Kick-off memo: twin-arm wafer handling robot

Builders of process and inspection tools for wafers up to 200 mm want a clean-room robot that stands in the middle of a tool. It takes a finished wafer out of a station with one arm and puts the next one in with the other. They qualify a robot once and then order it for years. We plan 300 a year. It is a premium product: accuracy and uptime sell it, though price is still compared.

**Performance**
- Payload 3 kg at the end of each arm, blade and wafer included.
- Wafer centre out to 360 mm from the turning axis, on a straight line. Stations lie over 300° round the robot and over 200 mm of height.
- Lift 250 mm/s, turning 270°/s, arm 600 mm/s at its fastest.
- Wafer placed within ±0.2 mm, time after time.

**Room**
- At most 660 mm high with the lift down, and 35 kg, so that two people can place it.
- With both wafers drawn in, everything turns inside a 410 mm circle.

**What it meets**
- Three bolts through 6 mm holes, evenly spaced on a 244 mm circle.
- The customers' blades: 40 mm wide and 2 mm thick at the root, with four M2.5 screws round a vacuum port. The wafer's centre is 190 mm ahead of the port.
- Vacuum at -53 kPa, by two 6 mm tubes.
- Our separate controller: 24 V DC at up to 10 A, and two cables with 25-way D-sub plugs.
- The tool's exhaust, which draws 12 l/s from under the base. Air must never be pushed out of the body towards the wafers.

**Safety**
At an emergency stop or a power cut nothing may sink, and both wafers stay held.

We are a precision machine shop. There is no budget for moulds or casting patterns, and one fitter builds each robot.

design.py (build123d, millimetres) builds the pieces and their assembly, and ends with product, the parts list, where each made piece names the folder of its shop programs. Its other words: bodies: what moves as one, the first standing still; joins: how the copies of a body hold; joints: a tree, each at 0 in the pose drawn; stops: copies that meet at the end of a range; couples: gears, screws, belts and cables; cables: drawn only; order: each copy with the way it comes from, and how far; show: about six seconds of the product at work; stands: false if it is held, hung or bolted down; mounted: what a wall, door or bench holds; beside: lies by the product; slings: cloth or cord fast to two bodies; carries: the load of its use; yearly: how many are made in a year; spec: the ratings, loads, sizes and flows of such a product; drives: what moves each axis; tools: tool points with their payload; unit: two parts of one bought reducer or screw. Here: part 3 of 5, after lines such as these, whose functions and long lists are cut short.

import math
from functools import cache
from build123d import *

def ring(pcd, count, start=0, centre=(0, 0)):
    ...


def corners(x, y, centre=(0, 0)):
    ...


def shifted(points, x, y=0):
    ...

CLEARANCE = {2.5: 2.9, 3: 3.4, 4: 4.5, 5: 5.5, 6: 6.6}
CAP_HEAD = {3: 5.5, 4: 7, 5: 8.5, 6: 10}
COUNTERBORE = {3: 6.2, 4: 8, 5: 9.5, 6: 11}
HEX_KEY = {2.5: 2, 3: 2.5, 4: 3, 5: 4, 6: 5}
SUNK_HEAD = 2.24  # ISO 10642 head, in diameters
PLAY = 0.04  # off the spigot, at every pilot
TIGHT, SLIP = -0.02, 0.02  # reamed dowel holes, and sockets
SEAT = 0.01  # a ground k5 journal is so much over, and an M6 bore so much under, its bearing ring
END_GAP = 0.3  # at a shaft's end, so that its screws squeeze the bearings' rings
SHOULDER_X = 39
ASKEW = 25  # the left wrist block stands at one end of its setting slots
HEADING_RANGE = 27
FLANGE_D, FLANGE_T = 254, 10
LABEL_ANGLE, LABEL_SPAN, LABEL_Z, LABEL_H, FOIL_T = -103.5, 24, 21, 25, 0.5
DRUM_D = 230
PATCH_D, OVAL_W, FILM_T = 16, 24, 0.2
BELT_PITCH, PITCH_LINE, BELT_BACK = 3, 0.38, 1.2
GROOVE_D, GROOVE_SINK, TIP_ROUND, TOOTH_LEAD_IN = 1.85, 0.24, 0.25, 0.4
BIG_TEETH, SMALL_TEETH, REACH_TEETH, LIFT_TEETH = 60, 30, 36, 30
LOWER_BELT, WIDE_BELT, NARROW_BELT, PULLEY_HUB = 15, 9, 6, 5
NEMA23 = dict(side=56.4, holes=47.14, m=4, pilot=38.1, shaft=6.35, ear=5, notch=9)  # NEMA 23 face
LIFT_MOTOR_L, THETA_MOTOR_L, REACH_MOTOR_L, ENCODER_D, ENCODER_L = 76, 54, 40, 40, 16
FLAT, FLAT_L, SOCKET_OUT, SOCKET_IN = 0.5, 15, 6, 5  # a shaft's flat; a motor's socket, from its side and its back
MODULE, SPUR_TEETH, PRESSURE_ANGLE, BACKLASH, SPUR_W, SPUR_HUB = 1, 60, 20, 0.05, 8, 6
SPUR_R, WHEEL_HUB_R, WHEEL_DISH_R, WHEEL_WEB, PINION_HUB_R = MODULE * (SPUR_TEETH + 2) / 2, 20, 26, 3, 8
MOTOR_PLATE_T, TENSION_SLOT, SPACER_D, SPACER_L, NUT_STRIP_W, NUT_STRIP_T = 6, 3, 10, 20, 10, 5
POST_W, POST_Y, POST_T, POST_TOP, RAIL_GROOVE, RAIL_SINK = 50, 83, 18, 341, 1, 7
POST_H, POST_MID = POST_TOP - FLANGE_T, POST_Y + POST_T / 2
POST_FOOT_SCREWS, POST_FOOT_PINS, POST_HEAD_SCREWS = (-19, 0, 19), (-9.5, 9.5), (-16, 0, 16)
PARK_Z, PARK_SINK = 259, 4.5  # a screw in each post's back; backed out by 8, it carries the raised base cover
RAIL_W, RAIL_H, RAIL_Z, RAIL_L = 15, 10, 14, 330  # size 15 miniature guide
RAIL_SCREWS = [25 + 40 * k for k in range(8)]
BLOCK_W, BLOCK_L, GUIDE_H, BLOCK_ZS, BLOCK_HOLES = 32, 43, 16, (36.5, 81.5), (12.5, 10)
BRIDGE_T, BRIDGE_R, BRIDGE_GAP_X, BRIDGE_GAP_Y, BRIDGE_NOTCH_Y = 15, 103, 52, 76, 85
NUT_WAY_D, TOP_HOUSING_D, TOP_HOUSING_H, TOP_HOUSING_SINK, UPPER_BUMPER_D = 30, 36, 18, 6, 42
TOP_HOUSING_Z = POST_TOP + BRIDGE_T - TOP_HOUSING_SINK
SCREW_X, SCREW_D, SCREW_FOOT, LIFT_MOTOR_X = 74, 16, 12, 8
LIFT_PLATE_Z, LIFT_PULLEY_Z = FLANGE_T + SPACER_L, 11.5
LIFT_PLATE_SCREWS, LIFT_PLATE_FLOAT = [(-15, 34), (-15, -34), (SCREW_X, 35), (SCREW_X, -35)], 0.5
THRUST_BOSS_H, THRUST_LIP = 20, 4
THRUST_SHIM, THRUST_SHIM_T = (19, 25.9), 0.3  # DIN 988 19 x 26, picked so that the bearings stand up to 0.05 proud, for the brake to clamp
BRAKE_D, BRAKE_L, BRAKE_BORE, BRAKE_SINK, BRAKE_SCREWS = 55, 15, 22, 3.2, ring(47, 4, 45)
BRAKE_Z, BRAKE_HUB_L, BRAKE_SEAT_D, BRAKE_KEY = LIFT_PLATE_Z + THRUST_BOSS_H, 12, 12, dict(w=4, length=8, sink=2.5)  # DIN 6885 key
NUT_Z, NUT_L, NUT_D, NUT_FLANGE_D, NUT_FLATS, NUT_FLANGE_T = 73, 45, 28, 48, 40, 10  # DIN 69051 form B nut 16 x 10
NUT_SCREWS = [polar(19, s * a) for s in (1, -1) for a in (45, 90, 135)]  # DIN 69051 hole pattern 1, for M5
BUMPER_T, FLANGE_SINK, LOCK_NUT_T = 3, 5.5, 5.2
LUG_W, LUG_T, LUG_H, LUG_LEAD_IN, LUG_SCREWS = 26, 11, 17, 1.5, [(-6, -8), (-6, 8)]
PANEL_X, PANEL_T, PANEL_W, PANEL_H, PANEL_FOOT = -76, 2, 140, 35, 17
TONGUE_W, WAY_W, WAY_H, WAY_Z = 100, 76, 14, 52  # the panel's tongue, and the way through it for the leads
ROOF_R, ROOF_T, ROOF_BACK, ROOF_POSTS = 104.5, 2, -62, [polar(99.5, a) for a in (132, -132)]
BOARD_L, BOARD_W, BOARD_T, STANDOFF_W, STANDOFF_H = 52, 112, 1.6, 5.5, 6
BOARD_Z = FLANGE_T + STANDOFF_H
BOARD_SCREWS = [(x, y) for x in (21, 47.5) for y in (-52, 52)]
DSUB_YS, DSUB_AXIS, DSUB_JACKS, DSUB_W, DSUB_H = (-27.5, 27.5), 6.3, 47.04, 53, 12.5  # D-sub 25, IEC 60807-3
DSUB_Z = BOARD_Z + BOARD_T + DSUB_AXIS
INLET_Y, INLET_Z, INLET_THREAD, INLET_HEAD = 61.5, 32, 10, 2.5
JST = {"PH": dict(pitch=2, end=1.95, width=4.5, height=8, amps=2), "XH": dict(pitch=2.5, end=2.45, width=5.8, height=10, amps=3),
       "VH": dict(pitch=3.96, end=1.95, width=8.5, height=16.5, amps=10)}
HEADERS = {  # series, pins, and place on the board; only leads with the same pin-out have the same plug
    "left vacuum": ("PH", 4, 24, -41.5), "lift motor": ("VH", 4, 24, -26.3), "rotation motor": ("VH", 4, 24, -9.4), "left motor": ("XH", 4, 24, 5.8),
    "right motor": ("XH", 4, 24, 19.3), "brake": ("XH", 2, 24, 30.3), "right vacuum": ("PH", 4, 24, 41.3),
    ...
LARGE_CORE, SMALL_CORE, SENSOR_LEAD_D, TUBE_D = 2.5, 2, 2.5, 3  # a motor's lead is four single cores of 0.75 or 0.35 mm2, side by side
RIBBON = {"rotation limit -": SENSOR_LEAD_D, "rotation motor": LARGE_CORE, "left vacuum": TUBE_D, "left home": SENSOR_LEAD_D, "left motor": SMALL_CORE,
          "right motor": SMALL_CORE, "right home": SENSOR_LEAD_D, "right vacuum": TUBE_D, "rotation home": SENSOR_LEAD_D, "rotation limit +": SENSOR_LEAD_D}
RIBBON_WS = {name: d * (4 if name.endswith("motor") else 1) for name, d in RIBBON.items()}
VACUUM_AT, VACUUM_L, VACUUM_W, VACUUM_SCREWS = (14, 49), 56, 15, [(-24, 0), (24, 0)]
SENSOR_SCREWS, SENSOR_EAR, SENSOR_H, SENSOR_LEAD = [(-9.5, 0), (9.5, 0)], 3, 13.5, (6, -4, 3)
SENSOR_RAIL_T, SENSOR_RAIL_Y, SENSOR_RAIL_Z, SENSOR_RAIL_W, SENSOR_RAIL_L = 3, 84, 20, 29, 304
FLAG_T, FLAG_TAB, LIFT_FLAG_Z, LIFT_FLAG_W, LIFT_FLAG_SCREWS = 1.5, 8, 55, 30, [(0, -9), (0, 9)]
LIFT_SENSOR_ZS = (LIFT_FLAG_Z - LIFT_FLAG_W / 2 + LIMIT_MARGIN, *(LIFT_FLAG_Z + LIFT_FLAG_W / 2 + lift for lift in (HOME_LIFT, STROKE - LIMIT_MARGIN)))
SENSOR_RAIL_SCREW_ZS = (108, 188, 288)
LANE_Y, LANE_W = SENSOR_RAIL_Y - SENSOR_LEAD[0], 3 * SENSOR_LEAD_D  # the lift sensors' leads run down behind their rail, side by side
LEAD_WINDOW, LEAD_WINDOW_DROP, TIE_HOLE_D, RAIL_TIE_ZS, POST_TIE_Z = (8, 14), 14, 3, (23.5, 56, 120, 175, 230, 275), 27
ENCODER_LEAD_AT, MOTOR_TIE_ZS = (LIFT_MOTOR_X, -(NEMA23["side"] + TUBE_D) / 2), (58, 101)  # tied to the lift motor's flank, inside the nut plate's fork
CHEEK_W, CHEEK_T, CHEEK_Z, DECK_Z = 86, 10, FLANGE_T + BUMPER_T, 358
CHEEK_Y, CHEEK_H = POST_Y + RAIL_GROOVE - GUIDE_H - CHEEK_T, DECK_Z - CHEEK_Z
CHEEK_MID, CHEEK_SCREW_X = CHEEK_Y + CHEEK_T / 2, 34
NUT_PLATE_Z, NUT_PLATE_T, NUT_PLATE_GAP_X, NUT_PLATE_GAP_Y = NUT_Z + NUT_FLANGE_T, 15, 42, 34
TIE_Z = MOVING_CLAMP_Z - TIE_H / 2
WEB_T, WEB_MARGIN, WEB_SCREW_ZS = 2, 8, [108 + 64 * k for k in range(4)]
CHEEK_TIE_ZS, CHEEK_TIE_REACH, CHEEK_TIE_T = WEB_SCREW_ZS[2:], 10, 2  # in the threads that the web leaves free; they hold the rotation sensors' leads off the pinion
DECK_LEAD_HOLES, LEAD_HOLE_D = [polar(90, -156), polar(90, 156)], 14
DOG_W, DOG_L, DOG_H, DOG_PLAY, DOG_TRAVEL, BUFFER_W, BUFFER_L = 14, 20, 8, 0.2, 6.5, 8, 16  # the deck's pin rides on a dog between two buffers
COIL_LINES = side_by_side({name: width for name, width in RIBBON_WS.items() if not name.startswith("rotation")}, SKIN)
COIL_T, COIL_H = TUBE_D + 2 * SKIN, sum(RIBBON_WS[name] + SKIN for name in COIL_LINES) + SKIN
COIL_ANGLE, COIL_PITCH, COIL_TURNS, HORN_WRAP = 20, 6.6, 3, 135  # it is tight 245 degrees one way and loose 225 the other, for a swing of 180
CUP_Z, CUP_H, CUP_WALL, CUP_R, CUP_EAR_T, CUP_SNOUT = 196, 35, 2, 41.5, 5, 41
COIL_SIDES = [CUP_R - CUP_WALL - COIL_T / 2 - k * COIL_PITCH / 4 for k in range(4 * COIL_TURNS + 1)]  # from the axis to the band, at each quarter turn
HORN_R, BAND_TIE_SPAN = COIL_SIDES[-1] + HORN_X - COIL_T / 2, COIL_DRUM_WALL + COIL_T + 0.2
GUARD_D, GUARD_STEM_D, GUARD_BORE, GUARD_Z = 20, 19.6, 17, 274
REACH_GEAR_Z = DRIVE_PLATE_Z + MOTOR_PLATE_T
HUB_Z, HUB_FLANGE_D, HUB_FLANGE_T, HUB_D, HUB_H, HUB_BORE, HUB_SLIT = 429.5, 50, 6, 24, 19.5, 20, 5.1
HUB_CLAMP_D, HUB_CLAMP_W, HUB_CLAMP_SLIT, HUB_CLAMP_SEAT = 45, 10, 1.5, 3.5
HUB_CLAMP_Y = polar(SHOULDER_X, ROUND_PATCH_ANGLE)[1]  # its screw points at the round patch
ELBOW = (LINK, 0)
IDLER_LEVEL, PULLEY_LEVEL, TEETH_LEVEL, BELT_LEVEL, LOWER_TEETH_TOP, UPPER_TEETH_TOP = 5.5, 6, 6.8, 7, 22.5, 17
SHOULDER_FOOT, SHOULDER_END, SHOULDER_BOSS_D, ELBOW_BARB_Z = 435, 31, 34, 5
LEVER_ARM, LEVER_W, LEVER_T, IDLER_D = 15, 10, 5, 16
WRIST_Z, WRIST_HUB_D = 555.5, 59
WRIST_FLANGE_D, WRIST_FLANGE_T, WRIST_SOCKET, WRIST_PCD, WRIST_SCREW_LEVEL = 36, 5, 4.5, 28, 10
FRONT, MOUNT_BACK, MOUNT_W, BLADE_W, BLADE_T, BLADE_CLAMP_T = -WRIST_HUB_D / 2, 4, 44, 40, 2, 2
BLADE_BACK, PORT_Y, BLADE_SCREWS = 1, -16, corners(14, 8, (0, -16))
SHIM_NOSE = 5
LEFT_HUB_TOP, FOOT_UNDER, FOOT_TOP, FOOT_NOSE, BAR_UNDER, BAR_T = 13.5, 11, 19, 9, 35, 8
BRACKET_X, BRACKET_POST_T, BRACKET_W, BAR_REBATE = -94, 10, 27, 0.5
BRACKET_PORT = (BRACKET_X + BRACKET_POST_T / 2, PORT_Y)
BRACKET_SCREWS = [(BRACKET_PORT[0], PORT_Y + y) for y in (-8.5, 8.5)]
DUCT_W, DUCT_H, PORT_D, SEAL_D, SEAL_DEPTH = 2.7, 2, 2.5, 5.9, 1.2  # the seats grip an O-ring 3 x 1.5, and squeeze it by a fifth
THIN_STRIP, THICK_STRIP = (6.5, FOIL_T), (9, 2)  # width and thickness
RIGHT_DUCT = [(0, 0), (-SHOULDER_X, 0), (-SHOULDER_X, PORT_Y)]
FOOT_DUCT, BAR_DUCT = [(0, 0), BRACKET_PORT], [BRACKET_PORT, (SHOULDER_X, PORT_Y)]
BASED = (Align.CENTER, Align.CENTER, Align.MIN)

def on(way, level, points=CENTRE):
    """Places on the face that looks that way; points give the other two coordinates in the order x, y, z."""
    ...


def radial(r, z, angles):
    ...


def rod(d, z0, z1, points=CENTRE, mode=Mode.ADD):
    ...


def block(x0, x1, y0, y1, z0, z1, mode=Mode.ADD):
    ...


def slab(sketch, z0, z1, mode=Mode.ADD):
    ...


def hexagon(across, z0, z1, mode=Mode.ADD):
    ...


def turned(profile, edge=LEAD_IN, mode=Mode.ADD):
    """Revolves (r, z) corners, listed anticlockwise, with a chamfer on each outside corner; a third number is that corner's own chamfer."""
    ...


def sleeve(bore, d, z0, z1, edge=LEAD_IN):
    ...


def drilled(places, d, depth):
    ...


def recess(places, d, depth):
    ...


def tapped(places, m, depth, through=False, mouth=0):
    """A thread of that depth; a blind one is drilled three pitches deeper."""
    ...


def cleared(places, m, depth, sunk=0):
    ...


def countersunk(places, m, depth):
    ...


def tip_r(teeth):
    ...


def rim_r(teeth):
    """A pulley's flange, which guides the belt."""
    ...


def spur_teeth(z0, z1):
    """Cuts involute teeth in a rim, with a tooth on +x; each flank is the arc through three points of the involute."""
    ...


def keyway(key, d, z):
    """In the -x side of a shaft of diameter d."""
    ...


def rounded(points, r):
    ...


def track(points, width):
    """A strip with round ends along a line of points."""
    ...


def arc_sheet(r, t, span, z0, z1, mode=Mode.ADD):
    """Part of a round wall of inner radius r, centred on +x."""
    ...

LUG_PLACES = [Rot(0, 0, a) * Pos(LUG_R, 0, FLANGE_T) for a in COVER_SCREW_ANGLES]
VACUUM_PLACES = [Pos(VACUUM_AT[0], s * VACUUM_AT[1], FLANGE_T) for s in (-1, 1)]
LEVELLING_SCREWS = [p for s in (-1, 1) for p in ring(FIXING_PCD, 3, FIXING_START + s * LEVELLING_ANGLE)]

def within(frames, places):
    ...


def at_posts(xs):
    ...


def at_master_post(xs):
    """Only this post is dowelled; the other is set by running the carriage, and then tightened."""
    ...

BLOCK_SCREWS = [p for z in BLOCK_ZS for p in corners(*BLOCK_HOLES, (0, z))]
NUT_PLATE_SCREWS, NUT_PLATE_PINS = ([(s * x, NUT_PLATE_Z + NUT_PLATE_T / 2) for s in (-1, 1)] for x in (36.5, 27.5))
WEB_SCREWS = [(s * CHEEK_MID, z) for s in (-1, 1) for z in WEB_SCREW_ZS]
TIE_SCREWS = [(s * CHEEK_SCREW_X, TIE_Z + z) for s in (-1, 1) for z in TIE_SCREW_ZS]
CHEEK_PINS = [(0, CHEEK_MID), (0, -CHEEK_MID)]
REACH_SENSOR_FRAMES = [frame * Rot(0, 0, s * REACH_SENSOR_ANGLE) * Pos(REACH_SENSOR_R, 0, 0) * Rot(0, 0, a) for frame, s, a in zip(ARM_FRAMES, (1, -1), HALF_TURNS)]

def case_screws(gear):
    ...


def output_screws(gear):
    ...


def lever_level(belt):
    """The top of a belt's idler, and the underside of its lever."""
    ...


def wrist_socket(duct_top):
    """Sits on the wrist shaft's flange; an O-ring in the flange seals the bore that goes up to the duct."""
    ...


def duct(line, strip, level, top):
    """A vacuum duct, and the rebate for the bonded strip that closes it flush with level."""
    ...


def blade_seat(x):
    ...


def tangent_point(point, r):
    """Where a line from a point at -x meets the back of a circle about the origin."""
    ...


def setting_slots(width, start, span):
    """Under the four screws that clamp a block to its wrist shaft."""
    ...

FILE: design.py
def make_left_wrist_foot():
    back = (BRACKET_X, FRONT + BRACKET_W)
    with BuildPart() as foot:
        with BuildSketch(Plane.XY.offset(FOOT_UNDER)) as plan:
            Polygon((BRACKET_X, FRONT), (0, FRONT), tangent_point(back, -FRONT), back, align=None)
            Circle(WRIST_HUB_D / 2)
            with Locations((FOOT_NOSE, 0)):
                Rectangle(WRIST_HUB_D, 2 * WRIST_HUB_D, align=(Align.MIN, Align.CENTER), mode=Mode.SUBTRACT)
            fillet(plan.vertices().group_by(Axis.X)[-1], 8)
        extrude(amount=FOOT_TOP - FOOT_UNDER)
        rod(WRIST_HUB_D, 0, LEFT_HUB_TOP)
        slab(setting_slots(CLEARANCE[3], ASKEW - HEADING_RANGE, HEADING_RANGE), 0, FOOT_TOP, Mode.SUBTRACT)
        slab(setting_slots(COUNTERBORE[3], ASKEW - HEADING_RANGE, HEADING_RANGE), WRIST_SCREW_LEVEL, FOOT_TOP, Mode.SUBTRACT)
        duct(FOOT_DUCT, THIN_STRIP, FOOT_TOP, FOOT_TOP)
        wrist_socket(FOOT_TOP - FOIL_T)
        cleared(on("-Z", FOOT_UNDER, BRACKET_SCREWS), 3, FOOT_TOP - FOOT_UNDER, sunk=3.2)
    return foot.part


BRACKET_POST_H = BAR_UNDER + BAR_REBATE - FOOT_TOP


def make_bracket_post():
    with BuildPart() as post:
        block(-BRACKET_POST_T / 2, BRACKET_POST_T / 2, -BRACKET_W / 2, BRACKET_W / 2, 0, BRACKET_POST_H)
        tapped(on("+Z", BRACKET_POST_H, shifted(BRACKET_SCREWS, -BRACKET_PORT[0], -PORT_Y)), 3, BRACKET_POST_H, through=True)
        drilled(on("+Z", BRACKET_POST_H), PORT_D, BRACKET_POST_H)
        recess(on("+Z", BRACKET_POST_H) + on("-Z", 0), SEAL_D, SEAL_DEPTH)
    return post.part

def make_bracket_bar():
    """The blade lies on top, and its duct runs underneath, shut by a strip that is flush with the post's seat."""
    start, end, back = SHOULDER_X - MOUNT_W / 2, SHOULDER_X + MOUNT_W / 2, FRONT + BRACKET_W
    floor, duct_top = BAR_T - BLADE_T, BAR_REBATE + FOIL_T + DUCT_H
    with BuildPart() as bar:
        with BuildSketch() as plan:
            Polygon((BRACKET_X, FRONT), (end, FRONT), (end, MOUNT_BACK), (start, MOUNT_BACK), (start, back), (BRACKET_X, back), align=None)
            fillet(plan.vertices().sort_by_distance((start, back))[0], 3.5)
        extrude(amount=BAR_T)
        block(BRACKET_X, BRACKET_X + BRACKET_POST_T + PLAY, FRONT, back, 0, BAR_REBATE, Mode.SUBTRACT)
        slab(blade_seat(SHOULDER_X), floor, BAR_T, Mode.SUBTRACT)
        slab(track(BAR_DUCT, THIN_STRIP[0] + 0.3), 0, BAR_REBATE + FOIL_T, Mode.SUBTRACT)
        slab(track(BAR_DUCT, DUCT_W), 0, duct_top, Mode.SUBTRACT)
        drilled(on("+Z", floor, BAR_DUCT[1:]), PORT_D, floor - duct_top)
        recess(on("+Z", floor, BAR_DUCT[1:]), SEAL_D, SEAL_DEPTH)
        tapped(on("+Z", floor, shifted(BLADE_SCREWS, SHOULDER_X)), 2.5, floor, through=True)
        cleared(on("+Z", BAR_T, BRACKET_SCREWS), 3, BAR_T - BAR_REBATE, sunk=3.2)
    return bar.part


def make_blade_clamp():
    """Its edges lie on the seat's rails, and its screws spring it on to the blade between them."""
    with BuildPart() as clamp:
        block(-MOUNT_W / 2, MOUNT_W / 2, FRONT, MOUNT_BACK, 0, BLADE_CLAMP_T)
        countersunk(on("+Z", BLADE_CLAMP_T, BLADE_SCREWS), 2.5, BLADE_CLAMP_T)
    return clamp.part


def make_blanking_shim():
    """Shuts the lower vacuum port while no blade is fitted."""
    with BuildPart() as shim:
        with BuildSketch() as plan:
            with Locations((0, BLADE_BACK - 0.3)):
                Rectangle(BLADE_W - 0.6, BLADE_BACK - FRONT + SHIM_NOSE, align=(Align.CENTER, Align.MAX))
            fillet(plan.vertices(), 3.5)
        extrude(amount=BLADE_T)
        cleared(on("+Z", BLADE_T, BLADE_SCREWS), 2.5, BLADE_T)
    return shim.part


def duct_strip(line, width, t, port=False, seal=False):
    with BuildPart() as strip:
        slab(track(line, width), 0, t)
        if port:
            drilled(on("+Z", t, line[-1:]), PORT_D, t)
        if seal:
            recess(on("+Z", t, line[-1:]), SEAL_D, SEAL_DEPTH)
    return strip.part


def make_right_duct_strip():
    return duct_strip(RIGHT_DUCT, *THICK_STRIP, port=True, seal=True)


def make_foot_duct_strip():
    return duct_strip(FOOT_DUCT, *THIN_STRIP, port=True)


def make_bar_duct_strip():
    return duct_strip(BAR_DUCT[::-1], *THIN_STRIP, port=True)


# ======== Bought parts, to their catalogue sizes

def make_cap_screw(m, length):
    with BuildPart() as screw:
        turned([(0, -length), (m / 2, -length), (m / 2, 0), (CAP_HEAD[m] / 2, 0, 0), (CAP_HEAD[m] / 2, m), (0, m)], edge=0.1 * m)
        hexagon(HEX_KEY[m], 0.45 * m, m, Mode.SUBTRACT)
    return screw.part


def make_sunk_screw(m, length):
    head = SUNK_HEAD * m / 2
    with BuildPart() as screw:
        turned([(0, -length), (m / 2, -length), (m / 2, m / 2 - head), (head, 0), (0, 0)], edge=0.1 * m)
        hexagon(HEX_KEY[m] - 0.5, -0.44 * m, 0, Mode.SUBTRACT)
    return screw.part


def make_pan_screw(m, length):
    head, height = {3: (5.6, 2.4), 4: (8, 3.1)}[m]
    with BuildPart() as screw:
        rod(head, 0, height)
        fillet(screw.edges().sort_by(Axis.Z)[-1], 0.55 * height)
        rod(m, -length, 0)
        for x, y in ((0.45 * m, 0.1 * m), (0.1 * m, 0.45 * m)):
            block(-x, x, -y, y, 0.4 * height, height, Mode.SUBTRACT)
    return screw.part


def make_button_screw(m, length):
    with BuildPart() as screw:
        with BuildSketch(Plane.XZ):
            with BuildLine():
                Polyline((0.4 * m, 0.55 * m), (0, 0.55 * m), (0, -length), (m / 2, -length), (m / 2, 0), (0.95 * m, 0), (0.95 * m, 0.1 * m))
                RadiusArc((0.95 * m, 0.1 * m), (0.4 * m, 0.55 * m), -1.2 * m)
            make_face()
        revolve(axis=Axis.Z)
        hexagon(HEX_KEY[m] - 0.5, 0.2 * m, m, Mode.SUBTRACT)
    return screw.part


def make_set_screw(m, length):
    with BuildPart() as screw:
        turned([(0, -length), (m / 2, -length), (m / 2, 0, 0), (0, 0)], edge=0.12 * m)
        hexagon(m / 2, -0.52 * m, 0, Mode.SUBTRACT)
    return screw.part


def make_ring(bore, d, z0, z1, edge=0):
    with BuildPart() as plain:
        sleeve(bore, d, z0, z1, edge)
    return plain.part


def make_dowel(d, length):
    return make_ring(0, d, 0, length, edge=0.1 * d)


def make_key(w, length, sink):
    """It stands on its keyway's floor, so that z = 0 is the shaft's surface."""
    with BuildPart() as key:
        slab(track([(0, s * (length - w) / 2) for s in (-1, 1)], w), -sink, w - sink)
    return key.part


HUB_CLAMP_THREAD = on("+X", -HUB_CLAMP_SLIT / 2, [(HUB_CLAMP_Y, 0)])


def make_clamp_collar():
    """Slit toward +y; its screw goes in from +x."""
    with BuildPart() as collar:
        sleeve(HUB_D, HUB_CLAMP_D, -HUB_CLAMP_W / 2, HUB_CLAMP_W / 2)
        block(-HUB_CLAMP_SLIT / 2, HUB_CLAMP_SLIT / 2, 0, HUB_CLAMP_D, -HUB_CLAMP_W, HUB_CLAMP_W, Mode.SUBTRACT)
        recess(on("+X", HUB_CLAMP_D / 2, [(HUB_CLAMP_Y, 0)]), CAP_HEAD[5] + 0.3, HUB_CLAMP_D / 2 - HUB_CLAMP_SEAT)
        cleared(on("+X", HUB_CLAMP_SEAT, [(HUB_CLAMP_Y, 0)]), 5, HUB_CLAMP_SEAT)
        tapped(HUB_CLAMP_THREAD, 5, HUB_CLAMP_D / 2, through=True)
    return collar.part


def make_buffer():
    with BuildPart() as buffer:
        block(-BUFFER_W / 2, BUFFER_W / 2, -BUFFER_L / 2, BUFFER_L / 2, 0, DOG_H)
    return buffer.part


def make_lock_nut():
    """A slotted bearing nut with a friction ring; it bears with its upper face."""
    with BuildPart() as nut:
        turned([(5, 0, 0), (9, 0), (9, LOCK_NUT_T - 1.3), (6.75, LOCK_NUT_T), (5, LOCK_NUT_T, 0)], edge=0.3)
        with PolarLocations(9, 4):
            Box(3.6, 3, LOCK_NUT_T, align=BASED, mode=Mode.SUBTRACT)
    return nut.part


def make_nut():
    with BuildPart() as nut:
        hexagon(5.5, 0, 2.4)
        turned([(1.5, 0, 0), (3.2, 0, 0.45), (3.2, 2.4, 0.45), (1.5, 2.4, 0)], mode=Mode.INTERSECT)
        turned([(1.5, 2.4, 0), (2.6, 2.4, 0), (2.6, 4, 0.4), (1.5, 4, 0)])
    return nut.part


def make_cable_bush():
    """Pushed into a hole, with its flange on z = 0. Its gripping ribs are drawn as a plain shank."""
    r = LEAD_HOLE_D / 2
    with BuildPart() as bush:
        turned([(r - 1.5, -7), (r + 0.04, -7), (r + 0.04, 0), (r + 1, 0), (r + 1, 1), (r - 1.5, 1)], edge=0.3)
    return bush.part


def make_panel_grommet():
    """Buttons into the way through the panel, whose inner face lies on z = 0."""
    line = [(s * (WAY_W - WAY_H) / 2, 0) for s in (-1, 1)]
    with BuildPart() as grommet:
        slab(track(line, WAY_H + 1.6), -PANEL_T - 1.5, -PANEL_T)
        slab(track(line, WAY_H), -PANEL_T, 0)
        slab(track(line, WAY_H + 4), 0, 1.5)
        slab(track(line, WAY_H - 3), -PANEL_T - 1.5, 1.5, Mode.SUBTRACT)
    return grommet.part


BUNDLE_R, BUNDLE_GRIP_H, BUNDLE = 5, 8, {0: TUBE_D, 60: SENSOR_LEAD_D, 120: 2.4 * SMALL_CORE}  # an arm's three lines, by their place round the axis; the motor's cores lie in a square here


def make_bundle_grip():
    """Squeezed into the guard tube's head, it holds the six lines, so that they lie still from the coil's drum up."""
    with BuildPart() as grip:
        sleeve(0, GUARD_BORE + 0.4, -BUNDLE_GRIP_H, 0)
        for angle, d in BUNDLE.items():
            rod(d, -BUNDLE_GRIP_H, 0, ring(2 * BUNDLE_R, 2, angle), Mode.SUBTRACT)
    return grip.part


def make_tube_bush(bore, d, length, flange_d, flange_t):
    """Its flange lies on z = 0."""
    with BuildPart() as bush:
        turned([(bore / 2, flange_t - length), (d / 2, flange_t - length), (d / 2, 0), (flange_d / 2, 0), (flange_d / 2, flange_t), (bore / 2, flange_t)], edge=0.2)
    return bush.part


def make_pillar_screw(across, height, stud):
    """A hexagon with an M3 stud below and a thread above: a standoff, or a D-sub's jack post."""
    with BuildPart() as post:
        hexagon(across, 0, height)
        rod(3, -stud, 0)
        rod(3, max(1, height - 8), height, mode=Mode.SUBTRACT)
    return post.part


def make_o_ring(bore):
    with BuildPart() as seal:
        Torus(bore / 2 + 0.75, 0.75)
    return seal.part


def ring_split(bore, d):
    return (bore + 0.35 * (d - bore)) / 2


def make_inner_ring(bore, d, width, *flange):
    return make_ring(bore, 2 * ring_split(bore, d), 0, width, edge=0.3)


def make_outer_ring(bore, d, width, flange_d=0, flange_t=0):
    """With its balls and shields; a flange lies at z = 0."""
    inner, shield, r = ring_split(bore, d) + 0.02, d / 2 - 0.15 * (d - bore), d / 2
    foot = [(flange_d / 2, 0), (flange_d / 2, flange_t), (r, flange_t)] if flange_d else [(r, 0)]
    with BuildPart() as outer:
        turned([(inner, 0.3, 0), (shield, 0.3), (shield, 0, 0), *foot, (r, width), (shield, width, 0), (shield, width - 0.3), (inner, width - 0.3, 0)], edge=0.3)
    return outer.part


def motor_screws(motor):
    return corners(motor["holes"] / 2, motor["holes"] / 2)


def rotor_d(motor):
    return round(0.62 * motor["side"])


def make_stator(motor, length, encoder=False, socket=False):
    """Its face lies on z = 0, and its shaft points to +z. The larger frame has plain holes in its ears, the smaller threads; a socket looks to +x."""
    with BuildPart() as stator:
        for z0, z1, corner in ((-9, 0, 3), (9 - length, -9, 7), (-length, 9 - length, 3)):
            with BuildSketch(Plane.XY.offset(z0)) as square:
                Rectangle(motor["side"], motor["side"])
                chamfer(square.vertices(), corner)
            extrude(amount=z1 - z0)
        rod(motor["pilot"], 0, 1.6)
        rod(motor["shaft"] + 0.1, -length, 1.6, mode=Mode.SUBTRACT)
        rod(rotor_d(motor) + 0.4, 9.5 - length, -9.5, mode=Mode.SUBTRACT)
        if "ear" in motor:
            with BuildSketch() as notches:
                with GridLocations(motor["side"], motor["side"], 2, 2):
                    RectangleRounded(2 * motor["notch"], 2 * motor["notch"], 4.4)
            slab(notches.sketch, -length, -motor["ear"], Mode.SUBTRACT)
            rod(CLEARANCE[motor["m"]], -motor["ear"], 0, motor_screws(motor), Mode.SUBTRACT)
        else:
            rod(motor["m"], -motor["thread"] - 1, 0, motor_screws(motor), Mode.SUBTRACT)
        if socket:
            block(motor["side"] / 2, motor["side"] / 2 + SOCKET_OUT, -8, 8, -length, 2 * SOCKET_IN - length)
        if encoder:
            rod(ENCODER_D, -length - ENCODER_L, -length)
            rod(motor["shaft"] + 0.1, -length - 2, -length, mode=Mode.SUBTRACT)
    return stator.part


def make_rotor(motor, length, nose):
    """The flat on its nose looks to -y."""
    with BuildPart() as rotor:
        sleeve(0, motor["shaft"], -length, nose, edge=0.3)
        rod(rotor_d(motor), 10 - length, -10)
        block(-motor["shaft"], motor["shaft"], -motor["shaft"], FLAT - motor["shaft"] / 2, nose - FLAT_L, nose, Mode.SUBTRACT)
    return rotor.part


def make_brake():
    """Magnet, armature and friction disc; its foot holds down the outer rings of the screw's bearings."""
    bore, r = BRAKE_BORE / 2, BRAKE_D / 2
    with BuildPart() as brake:
        turned([(bore, 0), (r, 0), (r, 3), (r - 7.5, 3), (r - 7.5, 4), (r, 4), (r, BRAKE_L), (bore, BRAKE_L)], edge=0.3)
        cleared(on("+Z", BRAKE_L, BRAKE_SCREWS), 3, BRAKE_L, sunk=BRAKE_SINK)
    return brake.part


def make_brake_hub():
    """Keyed to the ball screw, and clamped between its shoulder and the bearings; the splines for the disc are not drawn."""
    bore, r, w = (BRAKE_SEAT_D + SLIP) / 2, BRAKE_BORE / 2 - 0.1, (BRAKE_KEY["w"] + SLIP) / 2
    with BuildPart() as hub:
        turned([(bore, 0), (7.5, 0), (7.5, 1), (r, 1), (r, BRAKE_HUB_L), (bore, BRAKE_HUB_L)], edge=0.3)
        block(BRAKE_KEY["sink"] - BRAKE_KEY["w"] - bore - 0.3, 0, -w, w, 0, BRAKE_HUB_L, Mode.SUBTRACT)
    return hub.part


def make_gear_case(gear, output_side):
    """Circular spline and bearings of a hollow strain-wave gear; its pilot is on the side that it is mounted by."""
    shaft, room, r, top, pilot = gear["shaft"] / 2 + 0.05, gear["out_d"] / 2 + 0.05, gear["d"] / 2, gear["length"], gear["pilot"] / 2
    foot = [(shaft, 0)] if output_side else [(shaft, -3), (pilot, -3), (pilot, 0)]
    head = [(pilot, top), (pilot, top + 4), (room, top + 4)] if output_side else [(room, top)]
    with BuildPart() as case:
        turned([*foot, (r, 0), (r, top), *head, (room, 10), (shaft, 10)])
        rod(CLEARANCE[gear["m"]] if output_side else gear["m"], 0, top, case_screws(gear), Mode.SUBTRACT)
    return case.part


def make_gear_output(gear):
    with BuildPart() as output:
        sleeve(gear["shaft"] + 0.1, gear["out_d"], 10.1, gear["out_top"])
        rod(gear["m"], gear["out_top"] - 9, gear["out_top"], output_screws(gear), Mode.SUBTRACT)
    return output.part


def make_gear_input(gear):
    return make_ring(gear["bore"], gear["shaft"], -gear["tail"], gear["length"] - 2, edge=0.5)


def set_screw_angles(belt):
    """The first bears on the shaft's flat; the lift's pulleys have a second."""
    return (90, 0) if belt == WIDE_BELT else (90,)


def make_motor_pulley(teeth, bore, belt):
    """Flanged, with set screws in its hub; z = 0 is the end away from the hub. Its teeth are drawn without their tip radii."""
    with BuildPart() as pulley:
        rod(2 * tip_r(teeth), 1, belt + 2)
        rod(GROOVE_D, 1, belt + 2, ring(2 * (tip_r(teeth) - GROOVE_SINK), teeth), Mode.SUBTRACT)
        for z in (0, belt + 2):
            rod(2 * rim_r(teeth), z, z + 1)
        rod(bore + 10, belt + 3, belt + 3 + PULLEY_HUB)
        rod(bore, 0, belt + 3 + PULLEY_HUB, mode=Mode.SUBTRACT)
        tapped(radial(bore / 2 + 5, belt + 3 + PULLEY_HUB / 2, set_screw_angles(belt)), 3, 5.5, through=True)
    return pulley.part


PINION_THREAD = radial(PINION_HUB_R, SPUR_HUB / 2, [-90])


def make_rotation_pinion():
    with BuildPart() as pinion:
        turned([(NEMA23["shaft"] / 2, 0), (PINION_HUB_R, 0), (PINION_HUB_R, SPUR_HUB), (SPUR_R, SPUR_HUB), (SPUR_R, SPUR_HUB + SPUR_W), (NEMA23["shaft"] / 2, SPUR_HUB + SPUR_W)], edge=0.3)
        spur_teeth(SPUR_HUB, SPUR_HUB + SPUR_W)
        tapped(PINION_THREAD, 3, 5.5, through=True)
    return pinion.part


def make_idler(belt):
    """Its two flanges keep the belt on the teeth. Its rim turns on bearings of its own; it is drawn as one piece."""
    r, h = IDLER_D / 2, lever_level(belt) - IDLER_LEVEL
    low, high = (BELT_LEVEL - IDLER_LEVEL + up for up in (-0.3, belt + 0.3))
    with BuildPart() as idler:
        turned([(2, 0), (3.5, 0), (3.5, low - 0.5), (r + 1.5, low - 0.5), (r + 1.5, low), (r, low), (r, high), (r + 1.5, high), (r + 1.5, high + 0.5),
                (3.5, high + 0.5), (3.5, h), (2, h)], edge=0)
    return idler.part


def make_belt(width, *wheels):
    """Drawn without its teeth, simplified. wheels: (centre, radius) anticlockwise; a negative radius runs on the belt's back."""
    def loop(out):
        circles = [(Vector(at), r + out if r > 0 else r - BELT_BACK + out) for at, r in wheels]
        runs = []
        for (a, ra), (b, rb) in zip(circles, circles[1:] + circles[:1]):
            side = (b - a).normalized().rotate(Axis.Z, -math.degrees(math.acos((ra - rb) / (b - a).length)))
            runs.append((a + side * ra, b + side * rb))
        with BuildSketch() as inside:
            with BuildLine():
                for (start, end), (after, _) in zip(runs, runs[1:] + runs[:1]):
                    Line(start, end)
                    TangentArc(end, after, tangent=end - start)
            make_face()
        return inside.sketch
    with BuildPart() as belt:
        slab(loop(BELT_BACK), 0, width)
        slab(loop(0), 0, width, Mode.SUBTRACT)
    return belt.part


def make_motor_belt(width, teeth, centres):
    return make_belt(width, ((0, 0), tip_r(teeth)), ((centres, 0), tip_r(teeth)))


def make_arm_belt(width, jack_x, idler_y):
    return make_belt(width, ((0, 0), tip_r(BIG_TEETH)), (ELBOW, tip_r(SMALL_TEETH)), ((jack_x - LEVER_ARM, idler_y), -IDLER_D / 2))


THRUST_Z, THRUST_BEARING, TOP_BEARING = LIFT_PLATE_Z + THRUST_LIP, (10, 26, 8), (8, 22, 7)
TOP_BEARING_Z = TOP_HOUSING_Z + TOP_HOUSING_H - TOP_BEARING[2]


def make_ball_screw():
    """With ground ends, a flat for its pulley and a keyway for the brake; z counts from the floor. Its ball track is not drawn."""
    seat, shoulder, r, top, thread = BRAKE_Z + END_GAP, BRAKE_Z + BRAKE_HUB_L, SCREW_D / 2, TOP_BEARING_Z, THRUST_Z - LOCK_NUT_T
    low, high = ((bearing[0] + SEAT / 2) / 2 for bearing in (THRUST_BEARING, TOP_BEARING))
    with BuildPart() as screw:
        turned([(0, SCREW_FOOT), (4, SCREW_FOOT), (4, thread), (5, thread), (5, THRUST_Z + 1), (low, THRUST_Z + 1, 0), (low, seat), (BRAKE_SEAT_D / 2, seat), (BRAKE_SEAT_D / 2, shoulder),
                (r, shoulder), (r, top - 3), (6, top - 3), (6, top), (high, top), (high, top + TOP_BEARING[2]), (0, top + TOP_BEARING[2])], edge=0.3)
        block(-4, 4, 4 - FLAT, 4, SCREW_FOOT, thread - 0.5, Mode.SUBTRACT)
        keyway(BRAKE_KEY, BRAKE_SEAT_D, BRAKE_Z + BRAKE_HUB_L / 2)
    return screw.part


def make_ball_nut():
    with BuildPart() as nut:
        with BuildSketch():
            Circle(NUT_FLANGE_D / 2)
            Rectangle(NUT_FLATS, NUT_FLANGE_D + 2, mode=Mode.INTERSECT)
        extrude(amount=NUT_FLANGE_T)
        turned([(0, 0), (NUT_D / 2, 0), (NUT_D / 2, NUT_L), (0, NUT_L)])
        rod(SCREW_D + 0.1, 0, NUT_L, mode=Mode.SUBTRACT)
        cleared(on("-Z", 0, NUT_SCREWS), 5, NUT_FLANGE_T)
    return nut.part


def rail_section(gap, z0, z1, mode):
    """The rail stands on y = 0 and rises toward -y."""
    w = RAIL_W / 2 + gap
    half = [(w, 0), (w, -6 + gap), (w - 1.2, -7), (w, -8 - gap), (w, -RAIL_H - gap)]
    with BuildSketch() as section:
        Polygon(*[(-x, y) for x, y in half], *reversed(half), align=None)
    slab(section.sketch, z0, z1, mode)


RAIL_THREADS = on("+Y", 0, [(0, z) for z in RAIL_SCREWS])
BLOCK_THREADS = on("-Y", -GUIDE_H, corners(*BLOCK_HOLES))


def make_rail():
    with BuildPart() as rail:
        rail_section(0, 0, RAIL_L, Mode.ADD)
        tapped(RAIL_THREADS, 4, 8, through=True)
    return rail.part


def make_guide_block():
    with BuildPart() as slider:
        block(-BLOCK_W / 2, BLOCK_W / 2, -GUIDE_H, -4, -14, 14)
        block(-BLOCK_W / 2 + 0.5, BLOCK_W / 2 - 0.5, -GUIDE_H + 0.5, -4, -BLOCK_L / 2, BLOCK_L / 2)
        rail_section(0.03, -BLOCK_L, BLOCK_L, Mode.SUBTRACT)
        tapped(BLOCK_THREADS, 3, 5, through=True)
    return slider.part


def make_photo_sensor():
    """A flag passes along y through its slot."""
    with BuildPart() as sensor:
        slab(rounded(corners(13, 4)[:2] + corners(13, 4)[:1:-1], 2), 0, SENSOR_EAR)
        block(-6.5, 6.5, -4, 4, 0, SENSOR_H)
        block(-2.5, 2.5, -4, 4, 4.5, SENSOR_H, Mode.SUBTRACT)
        rod(3.2, 0, SENSOR_EAR, SENSOR_SCREWS, Mode.SUBTRACT)
    return sensor.part


def make_vacuum_unit():
    """Base with ports at -x and a check valve in its inlet; on it the filter, the valve and the switch.
    The valve's spring holds the suction on, and its coil is powered only to let a wafer go."""
    with BuildPart() as unit:
        block(-VACUUM_L / 2, VACUUM_L / 2, -VACUUM_W / 2, VACUUM_W / 2, 0, 5)
        block(-19, 19, -VACUUM_W / 2, VACUUM_W / 2, 5, 40)
        rod(13, 40, 54, [(-12, 0)])
        block(-3, 7, -5, 5, 40, 56)
        block(9, 19, -5, 5, 40, 52)
        rod(CLEARANCE[3], 0, 5, VACUUM_SCREWS, Mode.SUBTRACT)
    return unit.part


def make_inlet():
    """Bulkhead union, M5 outside the panel, whose outer face lies on z = 0."""
    with BuildPart() as union:
        hexagon(12, 0, INLET_HEAD)
        rod(INLET_THREAD, -12, 0)
        rod(4, -12, 0, mode=Mode.SUBTRACT)
        rod(5, INLET_HEAD - 6, INLET_HEAD, mode=Mode.SUBTRACT)
    return union.part


def make_inlet_fitting():
    with BuildPart() as fitting:
        hexagon(10, 0, 6.5)
        rod(5, -4, 0)
        hexagon(2.5, -4, 2, Mode.SUBTRACT)
        rod(6, 2, 6.5, mode=Mode.SUBTRACT)
        rod(8, 3, 6.5, mode=Mode.SUBTRACT)
    return fitting.part


def make_inlet_nut():
    with BuildPart() as nut:
        hexagon(12, 0, 3)
        rod(INLET_THREAD, 0, 3, mode=Mode.SUBTRACT)
    return nut.part


def make_inlet_collar():
    with BuildPart() as collar:
        turned([(3, -3.5), (4, -3.5), (4, 0), (4.5, 0), (4.5, 7), (6, 7), (6, 10), (3, 10)])
    return collar.part


def make_barb():
    with BuildPart() as barb:
        hexagon(4.5, 0, 2.5)
        turned([(0.6, -3), (1.5, -3), (1.5, 0), (1, 2.5), (1, 4.5), (1.4, 4.5), (0.9, 7), (0.6, 7)], edge=0)
        rod(1.2, -3, 7, mode=Mode.SUBTRACT)
    return barb.part


def make_elbow_barb():
    """A banjo on an M3 stud; its barb looks to +x."""
    with BuildPart() as elbow:
        hexagon(5, 0, ELBOW_BARB_Z + 3)
        rod(3, -3, 0)
        for d, x0, x1, mode in ((2.5, 2, 5, Mode.ADD), (3.2, 5, 7.5, Mode.ADD), (1.2, 0, 7.5, Mode.SUBTRACT)):
            with Locations(*on("+X", x0, [(0, ELBOW_BARB_Z)])):
                Cylinder(d / 2, x1 - x0, align=BASED, mode=mode)
        rod(1.6, -3, ELBOW_BARB_Z + 1, mode=Mode.SUBTRACT)
    return elbow.part


def d_shell(z0, z1, male):
    """The shell of a 25-way D-sub, about the z axis, with its pins or sockets."""
    w = 19.9 if male else 19.2
    slab(rounded([(-w + 1.3, -4.2), (w - 1.3, -4.2), (w, 4.2), (-w, 4.2)], 2.2), z0, z1)
    contacts = [(2.77 * (k - 6), 1.42) for k in range(13)] + [(2.77 * (k - 5.5), -1.42) for k in range(12)]
    if male:
        slab(rounded([(-w + 1.8, -3.7), (w - 1.8, -3.7), (w - 0.6, 3.7), (-w + 0.6, 3.7)], 1.8), z1 - 5, z1, Mode.SUBTRACT)
        rod(1, z1 - 5, z1 - 0.5, contacts)
    else:
        rod(1.2, z1 - 4, z1, contacts, Mode.SUBTRACT)


JACKS = [(s * DSUB_JACKS / 2, 0) for s in (-1, 1)]


def make_board_socket(male):
    """Right-angle D-sub 25: its flange lies on z = 0, and the board at -y."""
    with BuildPart() as socket:
        block(-DSUB_W / 2, DSUB_W / 2, -DSUB_AXIS, DSUB_H - DSUB_AXIS, -12.5, 0)
        d_shell(0, 6.2, male)
        rod(3, -5, 0, JACKS, Mode.SUBTRACT)
    return socket.part


HOOD_L, HOOD_W, HOOD_T, HOOD_SHOULDER, HOOD_FIN_T, HOOD_SCREWS = 48, 54, 16, 17, 7, [(-13, -32), (13, -32)]
HOOD_LIP, HOOD_LIP_W, HOOD_MOUTH = 1.5, 41, (52, 10.5)


def make_cable_plug(male):
    """D-sub 25 in a plated hood, with a finger grip on each edge and two lips over its flange; it mates toward +z, and its cable leaves at -z."""
    with BuildPart() as hood:
        half = [(HOOD_W / 2, 0), (HOOD_W / 2, -HOOD_SHOULDER), (21, -HOOD_SHOULDER), (18, -HOOD_L)]
        with BuildSketch(Plane.XZ):
            Polygon(*half, *[(-x, z) for x, z in reversed(half)], align=None)
        extrude(amount=HOOD_T / 2, both=True)
        chamfer(hood.edges(), 0.6)
        with BuildSketch(Plane.XZ):
            with BuildLine():
                Polyline((23, -44), (23, -46), (17, -46), (17, -26), (20, -26))
                RadiusArc((20, -26), (23, -44), -35)
            make_face()
            mirror(about=Plane.YZ)
        extrude(amount=HOOD_FIN_T / 2, both=True)
        with BuildSketch() as mouth:
            Rectangle(HOOD_MOUTH[0], HOOD_T)
            Rectangle(HOOD_LIP_W, HOOD_T, mode=Mode.SUBTRACT)
            Rectangle(*HOOD_MOUTH)
        slab(mouth.sketch, -HOOD_LIP, 0, Mode.SUBTRACT)
        d_shell(-HOOD_LIP, 6, male)
        rod(3.2, -12, 0, JACKS, Mode.SUBTRACT)
        rod(2.4, -12, -HOOD_LIP, JACKS)
        rod(4.6, -HOOD_SHOULDER - 2, -HOOD_SHOULDER, JACKS)
        for way, s in (("+Y", 1), ("-Y", -1)):
            recess(on(way, s * HOOD_T / 2, HOOD_SCREWS), 5.5, 2.5)
            with Locations(*on(way, s * (HOOD_T / 2 - 2.5), HOOD_SCREWS)):
                Cone(2.3, 1.7, 1.8, align=BASED)
                with Locations((0, 0, 1.8)):
                    for turn in (0, 90):
                        Box(2.6, 0.6, 2, rotation=(0, 0, turn), mode=Mode.SUBTRACT)
    return hood.part


def make_header(series, pins):
    """A keyed JST header, with its plug in it."""
    size = JST[series]
    x, y, rim = size["width"] / 2, (pins - 1) * size["pitch"] / 2 + size["end"], 0.7 * size["height"]
    with BuildPart() as header:
        block(-x, x, -y, y, 0, rim)
        block(0.8 - x, x - 0.8, 0.8 - y, y - 0.8, rim, size["height"])
    return header.part


def make_drum_patch(width):
    with BuildPart() as patch:
        arc_sheet(DRUM_D / 2, FILM_T, 20, -PATCH_D, PATCH_D)
        with BuildSketch(Plane.YZ):
            RectangleRounded(width, PATCH_D, 7) if width > PATCH_D else Circle(PATCH_D / 2)
        extrude(amount=DRUM_D, mode=Mode.INTERSECT)
    return patch.part


def make_cable_tie():
    """Round the four turns of the coiled cables."""
    with BuildPart() as tie:
        slab(track([(0, 6.5), (0, 39.5)], 13), -2.3, 2.3)
        slab(track([(0, 6.5), (0, 39.5)], 11.2), -2.3, 2.3, Mode.SUBTRACT)
        block(-3, 3, 45.5, 49, -3.3, 3.3)
    return tie.part


def make_small_tie(t, w):
    """Round a stack that is t thick along x, and w wide along z; its head lies at -x."""
    with BuildPart() as tie:
        block(-1, t + 1, -1.25, 1.25, -w / 2 - 1, w / 2 + 1)
        block(0, t, -1.25, 1.25, -w / 2, w / 2, Mode.SUBTRACT)
        block(-4, -1, -2.2, 2.2, -2.2, 2.2)
    return tie.part


def make_cheek_tie():
    """Its eye is screwed down on z = 0; beside it the leads pass along y."""
    near, far = CHEEK_TIE_REACH - SENSOR_LEAD_D, CHEEK_TIE_REACH + SENSOR_LEAD_D
    with BuildPart() as tie:
        rod(9, 0, CHEEK_TIE_T)
        block(0, far + 1, -3, 3, 0, CHEEK_TIE_T)
        block(near - 1, far + 1, -1.75, 1.75, CHEEK_TIE_T, CHEEK_TIE_T + SENSOR_LEAD_D + 1)
        block(near, far, -1.75, 1.75, CHEEK_TIE_T, CHEEK_TIE_T + SENSOR_LEAD_D, Mode.SUBTRACT)
        rod(4.3, 0, CHEEK_TIE_T, mode=Mode.SUBTRACT)
    return tie.part


def make_motor_tie():
    """Round the lift motor and the encoder's lead at -y; its head lies over a corner's notch."""
    flank, end = NEMA23["side"] / 2, NEMA23["side"] / 2 - NEMA23["notch"]
    half, corner = [(TUBE_D / 2, -flank - TUBE_D), (end, -flank), (flank, -end), (flank, end), (end, flank)], (flank + end) / 2
    with BuildPart() as tie:
        with BuildSketch() as held:
            Polygon(*half, *[(-x, y) for x, y in reversed(half)], align=None)
        with BuildSketch() as strap:
            offset(held.sketch, 1)
            add(held.sketch, mode=Mode.SUBTRACT)
        slab(strap.sketch, -1.25, 1.25)
        with Locations(Pos(corner, corner) * Rot(0, 0, 45)):
            block(1, 4, -2.2, 2.2, -2.2, 2.2)
    return tie.part


def make_coil_band():
    """A flat sleeve with a channel for each line, so that they stand on edge and bend as one; z = 0 is its middle."""
    with BuildPart() as band:
        with BuildLine() as spiral:
            way = Line((-COIL_SIDES[0], CUP_SNOUT), (-COIL_SIDES[0], COIL_PITCH / 8))
            for a, b in zip(COIL_SIDES, COIL_SIDES[1:]):
                way = JernArc(way @ 1, way % 1, (a + b) / 2, 90)
            way = Line(way @ 1, (-COIL_SIDES[-1], 0))
            JernArc(way @ 1, way % 1, HORN_R + COIL_T / 2, HORN_WRAP)
        with BuildSketch(Plane((-COIL_SIDES[0], CUP_SNOUT, 0), x_dir=UP, z_dir=(0, 1, 0))) as section:
            RectangleRounded(COIL_H, COIL_T, 1)
            for name, z in COIL_LINES.items():
                with Locations((z, 0)):
                    if name.endswith("motor"):
                        SlotOverall(RIBBON_WS[name], RIBBON[name], mode=Mode.SUBTRACT)
                    else:
                        Circle(RIBBON[name] / 2, mode=Mode.SUBTRACT)
        sweep(section.sketch, spiral.line)
    return band.part


# ======== Where each copy stands, on which body, and at which step it goes in

PLACES, BODIES, JOINS = {}, {"base": []}, []
UP, DOWN, FLIP = (0, 0, 1), (0, 0, -1), Rot(180, 0, 0)
SIDES = ("right", "left")


def along(place, way=UP):
    return [round(v, 4) for v in (Location((0, 0, 0), place.orientation) * Pos(*way)).position]


def stand(piece, body, places, join=None):
    """Enters copies of a piece, and gives their names; join is (the other copy, how)."""
    first = len(PLACES.setdefault(piece, []))
    PLACES[piece] += places
    names = [f"{piece}-{first + k + 1}" for k in range(len(places))]
    BODIES.setdefault(body, []).extend(names)
    JOINS.extend([name, *join] for name in names if join)
    return names


def step(names, way=UP, travel=60):
    return [{"put": names, "from": list(way), "travel": travel}]


def put(piece, body, places, way=UP, travel=60, join=None):
    return step(stand(piece, body, places, join), way, travel)


def driven(piece, body, places, travel=60, join=None):
    """Screws, pins and the like, each along its own axis."""
    ways = {}
    for place, name in zip(places, stand(piece, body, places, join)):
        ways.setdefault(tuple(along(place)), []).append(name)
    return [s for way, names in ways.items() for s in step(names, way, travel)]


def dowels(d, length, body, places, pressed_in, deep):
    return driven(f"Dowel {d}x{length}", body, [p * Pos(0, 0, -deep) for p in places], join=(pressed_in, "press"))


def wound(piece, body, place, tied_to=None):
    """An endless belt is slipped over its pulleys while slack, the band is coiled, and a tie is drawn round its cables; all stand as wound in place."""
    return [{"put": stand(piece, body, [place], tied_to and (tied_to, "tie")), "in_place": "wound"}]


def group(name, steps, way=UP, travel=400):
    return [{"group": name, "steps": steps}, *step(["@" + name], way, travel)]


def last(piece):
    return f"{piece}-{len(PLACES[piece])}"


def bearing(name, place, shaft_body, housing_body, way, travel=60):
    """The two rings of a bearing, which go in together."""
    return step(stand(f"{name} inner ring", shaft_body, [place]) + stand(f"{name} outer ring", housing_body, [place]), way, travel)


def press_rings(name, count, shaft, housing):
    total = len(PLACES[f"{name} inner ring"])
    for k in range(total - count + 1, total + 1):
        JOINS.extend([[f"{name} inner ring-{k}", shaft, "press"], [f"{name} outer ring-{k}", housing, "press"]])


def motor(name, place, body, rotor_body, way, turn=0):
    return step(stand(f"{name} stator", body, [place]) + stand(f"{name} rotor", rotor_body, [place * Rot(0, 0, turn)]), way, 120)

def motor_on_strips(face, body, way, travel):
    """Two nut strips, brought behind the plate from that way, and four screws through the ears of a motor whose face lies there."""
    strips = put("Nut strip", body, within([face], on("+Z", MOTOR_PLATE_T, ring(NEMA23["holes"], 2, 90))), way, travel)
    return strips + driven("Screw M4x16", body, within([face], on("-Z", -NEMA23["ear"], motor_screws(NEMA23))), 100)


def gear(name, place, body, output_body, input_body, way):
    return step([n for part, on_body in (("case", body), ("output", output_body), ("input", input_body)) for n in stand(f"{name} {part}", on_body, [place])], way, 100)


def pulley(piece, body, place, bore, belt, way, flat=FLAT):
    """A pulley and its set screws."""
    seats = [radial(bore / 2 - flat * (a == 90) + 4, belt + 3 + PULLEY_HUB / 2, [a])[0] for a in set_screw_angles(belt)]
    return put(piece, body, [place], way) + driven("Set screw M3x4", body, within([place], seats), 20)


def sensors(body, places):
    return driven("Photo sensor", body, places) + driven("Screw M3x8" if body != "base" else "Screw M3x6", body, within(places, on("+Z", SENSOR_EAR, SENSOR_SCREWS)))


SENSOR_RAIL = on("-X", -POST_W / 2, [(SENSOR_RAIL_Y, SENSOR_RAIL_Z)])[0]
LIFT_SENSOR_PLACES = [SENSOR_RAIL * Pos(0, SENSOR_RAIL_Z - z, SENSOR_RAIL_T) * Rot(0, 0, 180) for z in LIFT_SENSOR_ZS]
POST_TIE = Pos(*ROOF_POSTS[0], POST_TIE_Z) * Rot(0, 0, 150) * Pos(-STANDOFF_W / 2 - SENSOR_LEAD_D, 0, 0) * Rot(90, 0, 0)
REACH_SENSOR_PLACES = within(REACH_SENSOR_FRAMES, [Pos(0, 0, REACH_GEAR_Z)])
HEADER_PLACES = {name: Pos(PANEL_X + x, y, BOARD_Z + BOARD_T) for name, (*_, x, y) in HEADERS.items()}
HEADER_KINDS = sorted({header[:2] for header in HEADERS.values()})


def guide(turn):
    """A post with its rail, two blocks and a cheek."""
    frame = Rot(0, 0, turn)
    post, rail, cheek = frame * Pos(0, POST_Y, FLANGE_T), frame * Pos(0, POST_Y + RAIL_GROOVE, RAIL_Z), frame * Pos(0, CHEEK_Y, CHEEK_Z)
    inward = along(frame, (0, -1, 0))
    steps = put("Guide post", "base", [post])
    steps += step(stand("Guide rail", "base", [rail]) + stand("Guide block", "carriage", [rail * Pos(0, 0, z - RAIL_Z) for z in BLOCK_ZS]), inward)
    steps += driven("Screw M4x16", "base", within([rail * Pos(0, POST_T - RAIL_GROOVE - RAIL_SINK, 0)], RAIL_THREADS))
    steps += driven("Screw M4x12", "base", within([frame], on("+Y", POST_Y + POST_T - PARK_SINK, [(0, PARK_Z)])))
    steps += put("Carriage cheek", "carriage", [cheek], inward)
    steps += driven("Screw M3x10", "carriage", within([frame], on("-Y", CHEEK_Y + 3.5, BLOCK_SCREWS)))
    steps += dowels(4, 12, "carriage", within([frame], on("+Z", DECK_Z, CHEEK_PINS[:1])), last("Carriage cheek"), 6)
    return group(f"guide at {turn}", steps)


def lift_drive():
    screw, face = Pos(SCREW_X, 0, 0), LIFT_PLATE_Z + MOTOR_PLATE_T
    stepper, brake = Pos(LIFT_MOTOR_X, 0, face) * FLIP, screw * Pos(0, 0, BRAKE_Z)
    steps = put("Lift plate", "base", [Pos(0, 0, LIFT_PLATE_Z)]) + put("Thrust shim", "base", [screw * Pos(0, 0, THRUST_Z - THRUST_SHIM_T)])
    for k in range(2):
        steps += bearing("Thrust bearing", screw * Pos(0, 0, THRUST_Z + k * THRUST_BEARING[2]), "lift screw", "base", UP)
    steps += step(stand("Lift brake", "base", [brake]) + stand("Lift brake hub", "lift screw", [brake]))
    steps += driven("Screw M3x20", "base", within([brake], on("+Z", BRAKE_L - BRAKE_SINK, BRAKE_SCREWS)))
    steps += motor("Lift motor", stepper, "base", "lift rotor", UP, turn=-90)
    steps += pulley("Lift motor pulley", "lift rotor", Pos(LIFT_MOTOR_X, 0, LIFT_PULLEY_Z) * Rot(0, 0, 90), NEMA23["shaft"], WIDE_BELT, DOWN)
    steps += motor_on_strips(stepper, "base", DOWN, 10)
    spindle = step(stand("Ball screw", "lift screw", [screw]) + stand("Ball nut", "carriage", [screw * Pos(0, 0, NUT_Z)]))
    spindle += driven("Brake key", "lift screw", within([brake], on("-X", -BRAKE_SEAT_D / 2, [(0, BRAKE_HUB_L / 2)])), join=("Ball screw-1", "press"))
    spindle += put("Nut plate", "carriage", [Pos(0, 0, NUT_PLATE_Z)], UP, 300)
    spindle += driven("Screw M5x20", "carriage", within([screw], on("-Z", NUT_Z, NUT_SCREWS)))
    steps += group("ball screw", spindle, UP, 150)
    press_rings("Thrust bearing", 2, "Ball screw-1", "Lift plate-1")
    steps += put("Lock nut", "lift screw", [screw * Pos(0, 0, THRUST_Z - LOCK_NUT_T)], DOWN)
    steps += pulley("Screw pulley", "lift screw", screw * Pos(0, 0, LIFT_PULLEY_Z), 8, WIDE_BELT, DOWN)
    steps += wound("Lift belt", "base", Pos(LIFT_MOTOR_X, 0, LIFT_PULLEY_Z + 1.5))
    for z in MOTOR_TIE_ZS:
        steps += wound("Motor tie", "base", Pos(LIFT_MOTOR_X, 0, z), "Lift motor stator-1")
    return group("lift drive", steps)


def frame_and_lift():
    steps = put("Base flange", "base", [Pos(0, 0, 0)])
    steps += driven("Set screw M6x8", "base", on("+Z", FLANGE_T - 0.5, LEVELLING_SCREWS))
    steps += dowels(4, 12, "base", on("+Z", FLANGE_T, at_master_post(POST_FOOT_PINS)), "Base flange-1", 6)
    steps += put("Lower bumper", "base", [Pos(x, y, FLANGE_T) * FLIP for x, y in corners(CHEEK_SCREW_X, CHEEK_MID)], join=("Base flange-1", "glue"))
    steps += put("Cover lug", "base", LUG_PLACES)
    steps += driven("Screw M3x25", "base", within(LUG_PLACES, on("+Z", LUG_H, LUG_SCREWS)))
    feet = on("-Z", FLANGE_SINK, at_posts(POST_FOOT_SCREWS))
    steps += junction_board() + guide(0) + driven("Screw M5x16", "base", feet[:len(POST_FOOT_SCREWS)]) + guide(180)
    steps += put("Vacuum unit", "base", VACUUM_PLACES, UP, 400)
    steps += driven("Screw M3x12", "base", within(VACUUM_PLACES, on("+Z", 5, VACUUM_SCREWS)))
    steps += put("Plate spacer", "base", on("+Z", FLANGE_T, LIFT_PLATE_SCREWS), UP, 400)
    steps += lift_drive() + put("Tie bar", "carriage", [Rot(0, 0, 180) * Pos(0, 0, TIE_Z)], UP, 250)
    for n, (way, s) in enumerate((("+Y", 1), ("-Y", -1)), 1):
        steps += dowels(4, 16, "carriage", on(way, s * (CHEEK_Y + CHEEK_T), NUT_PLATE_PINS), f"Carriage cheek-{n}", 16)
        steps += driven("Screw M5x16", "carriage", on(way, s * (CHEEK_Y + CHEEK_T - 5), NUT_PLATE_SCREWS))
        steps += driven("Screw M4x16", "carriage", on(way, s * (CHEEK_Y + CHEEK_T - 4), [(x, z) for x, z in TIE_SCREWS if x < 0]))
    web = on("+X", CHEEK_W / 2)
    steps += put("Carriage web", "carriage", web, UP, 280) + driven("Button screw M4x10", "carriage", within(web, on("+Z", WEB_T, WEB_SCREWS)))  # their low heads pass through the bridge
    steps += driven("Screw M5x16", "base", feet[len(POST_FOOT_SCREWS):])  # once the carriage has been run up and down
    steps += driven("Screw M4x30", "base", on("-Z", FLANGE_SINK, LIFT_PLATE_SCREWS))  # with the nut at the bottom
    bridge = put("Top bridge", "base", [Pos(0, 0, POST_TOP)])
    bridge += put("Top housing", "base", [Pos(SCREW_X, 0, TOP_HOUSING_Z)], join=("Top bridge-1", "press"))
    bridge += put("Upper bumper", "base", [Pos(SCREW_X, 0, POST_TOP - BUMPER_T)], DOWN, join=("Top bridge-1", "glue"))
    steps += group("bridge", bridge, UP, 60)
    steps += bearing("Top bearing", Pos(SCREW_X, 0, TOP_BEARING_Z), "lift screw", "base", UP)
    JOINS.extend([["Top bearing inner ring-1", "Ball screw-1", "press"], ["Top bearing outer ring-1", "Top housing-1", "glue"]])
    steps += driven("Screw M5x20", "base", on("+Z", POST_TOP + BRIDGE_T - 5.5, at_posts(POST_HEAD_SCREWS)))
    steps += put("Sensor rail", "base", [SENSOR_RAIL], UP, 330)
    steps += driven("Screw M3x10", "base", on("-X", -POST_W / 2 - SENSOR_RAIL_T, [(POST_MID, z) for z in SENSOR_RAIL_SCREW_ZS]))
    steps += sensors("base", LIFT_SENSOR_PLACES)
    for z in RAIL_TIE_ZS:
        steps += wound("Rail tie", "base", Pos(-POST_W / 2 - SENSOR_RAIL_T, LANE_Y, z) * Rot(90, 0, 0), "Sensor rail-1")
    flag = on("-X", -CHEEK_W / 2, [(CHEEK_MID, LIFT_FLAG_Z)])
    steps += driven("Lift flag", "carriage", flag)
    steps += driven("Screw M3x8", "carriage", within(flag, on("+Z", FLAG_T, LIFT_FLAG_SCREWS)))
    return steps


SOCKETS = [place * Rot(0, 0, 180) for place in on("-X", PANEL_X, [(y, DSUB_Z) for y in DSUB_YS])]
INLETS = [place * Rot(0, 0, 90) for place in on("-X", PANEL_X - PANEL_T, [(s * INLET_Y, INLET_Z) for s in (-1, 1)])]


def junction_board():
    steps = driven("Standoff", "base", on("+Z", FLANGE_T, shifted(BOARD_SCREWS, PANEL_X)))
    board = put("Junction board", "base", [Pos(PANEL_X, 0, BOARD_Z)])
    for piece, place in zip(("Motor socket", "Signal socket"), SOCKETS):
        board += put(piece, "base", [place], join=("Junction board-1", "solder"))
    for series, pins in HEADER_KINDS:
        board += put(f"Header {series} {pins}-way", "base", [HEADER_PLACES[name] for name, h in HEADERS.items() if h[:2] == (series, pins)], join=("Junction board-1", "solder"))
    return steps + group("board", board, UP, 40) + driven("Screw M3x6", "base", on("+Z", BOARD_Z + BOARD_T, shifted(BOARD_SCREWS, PANEL_X)))
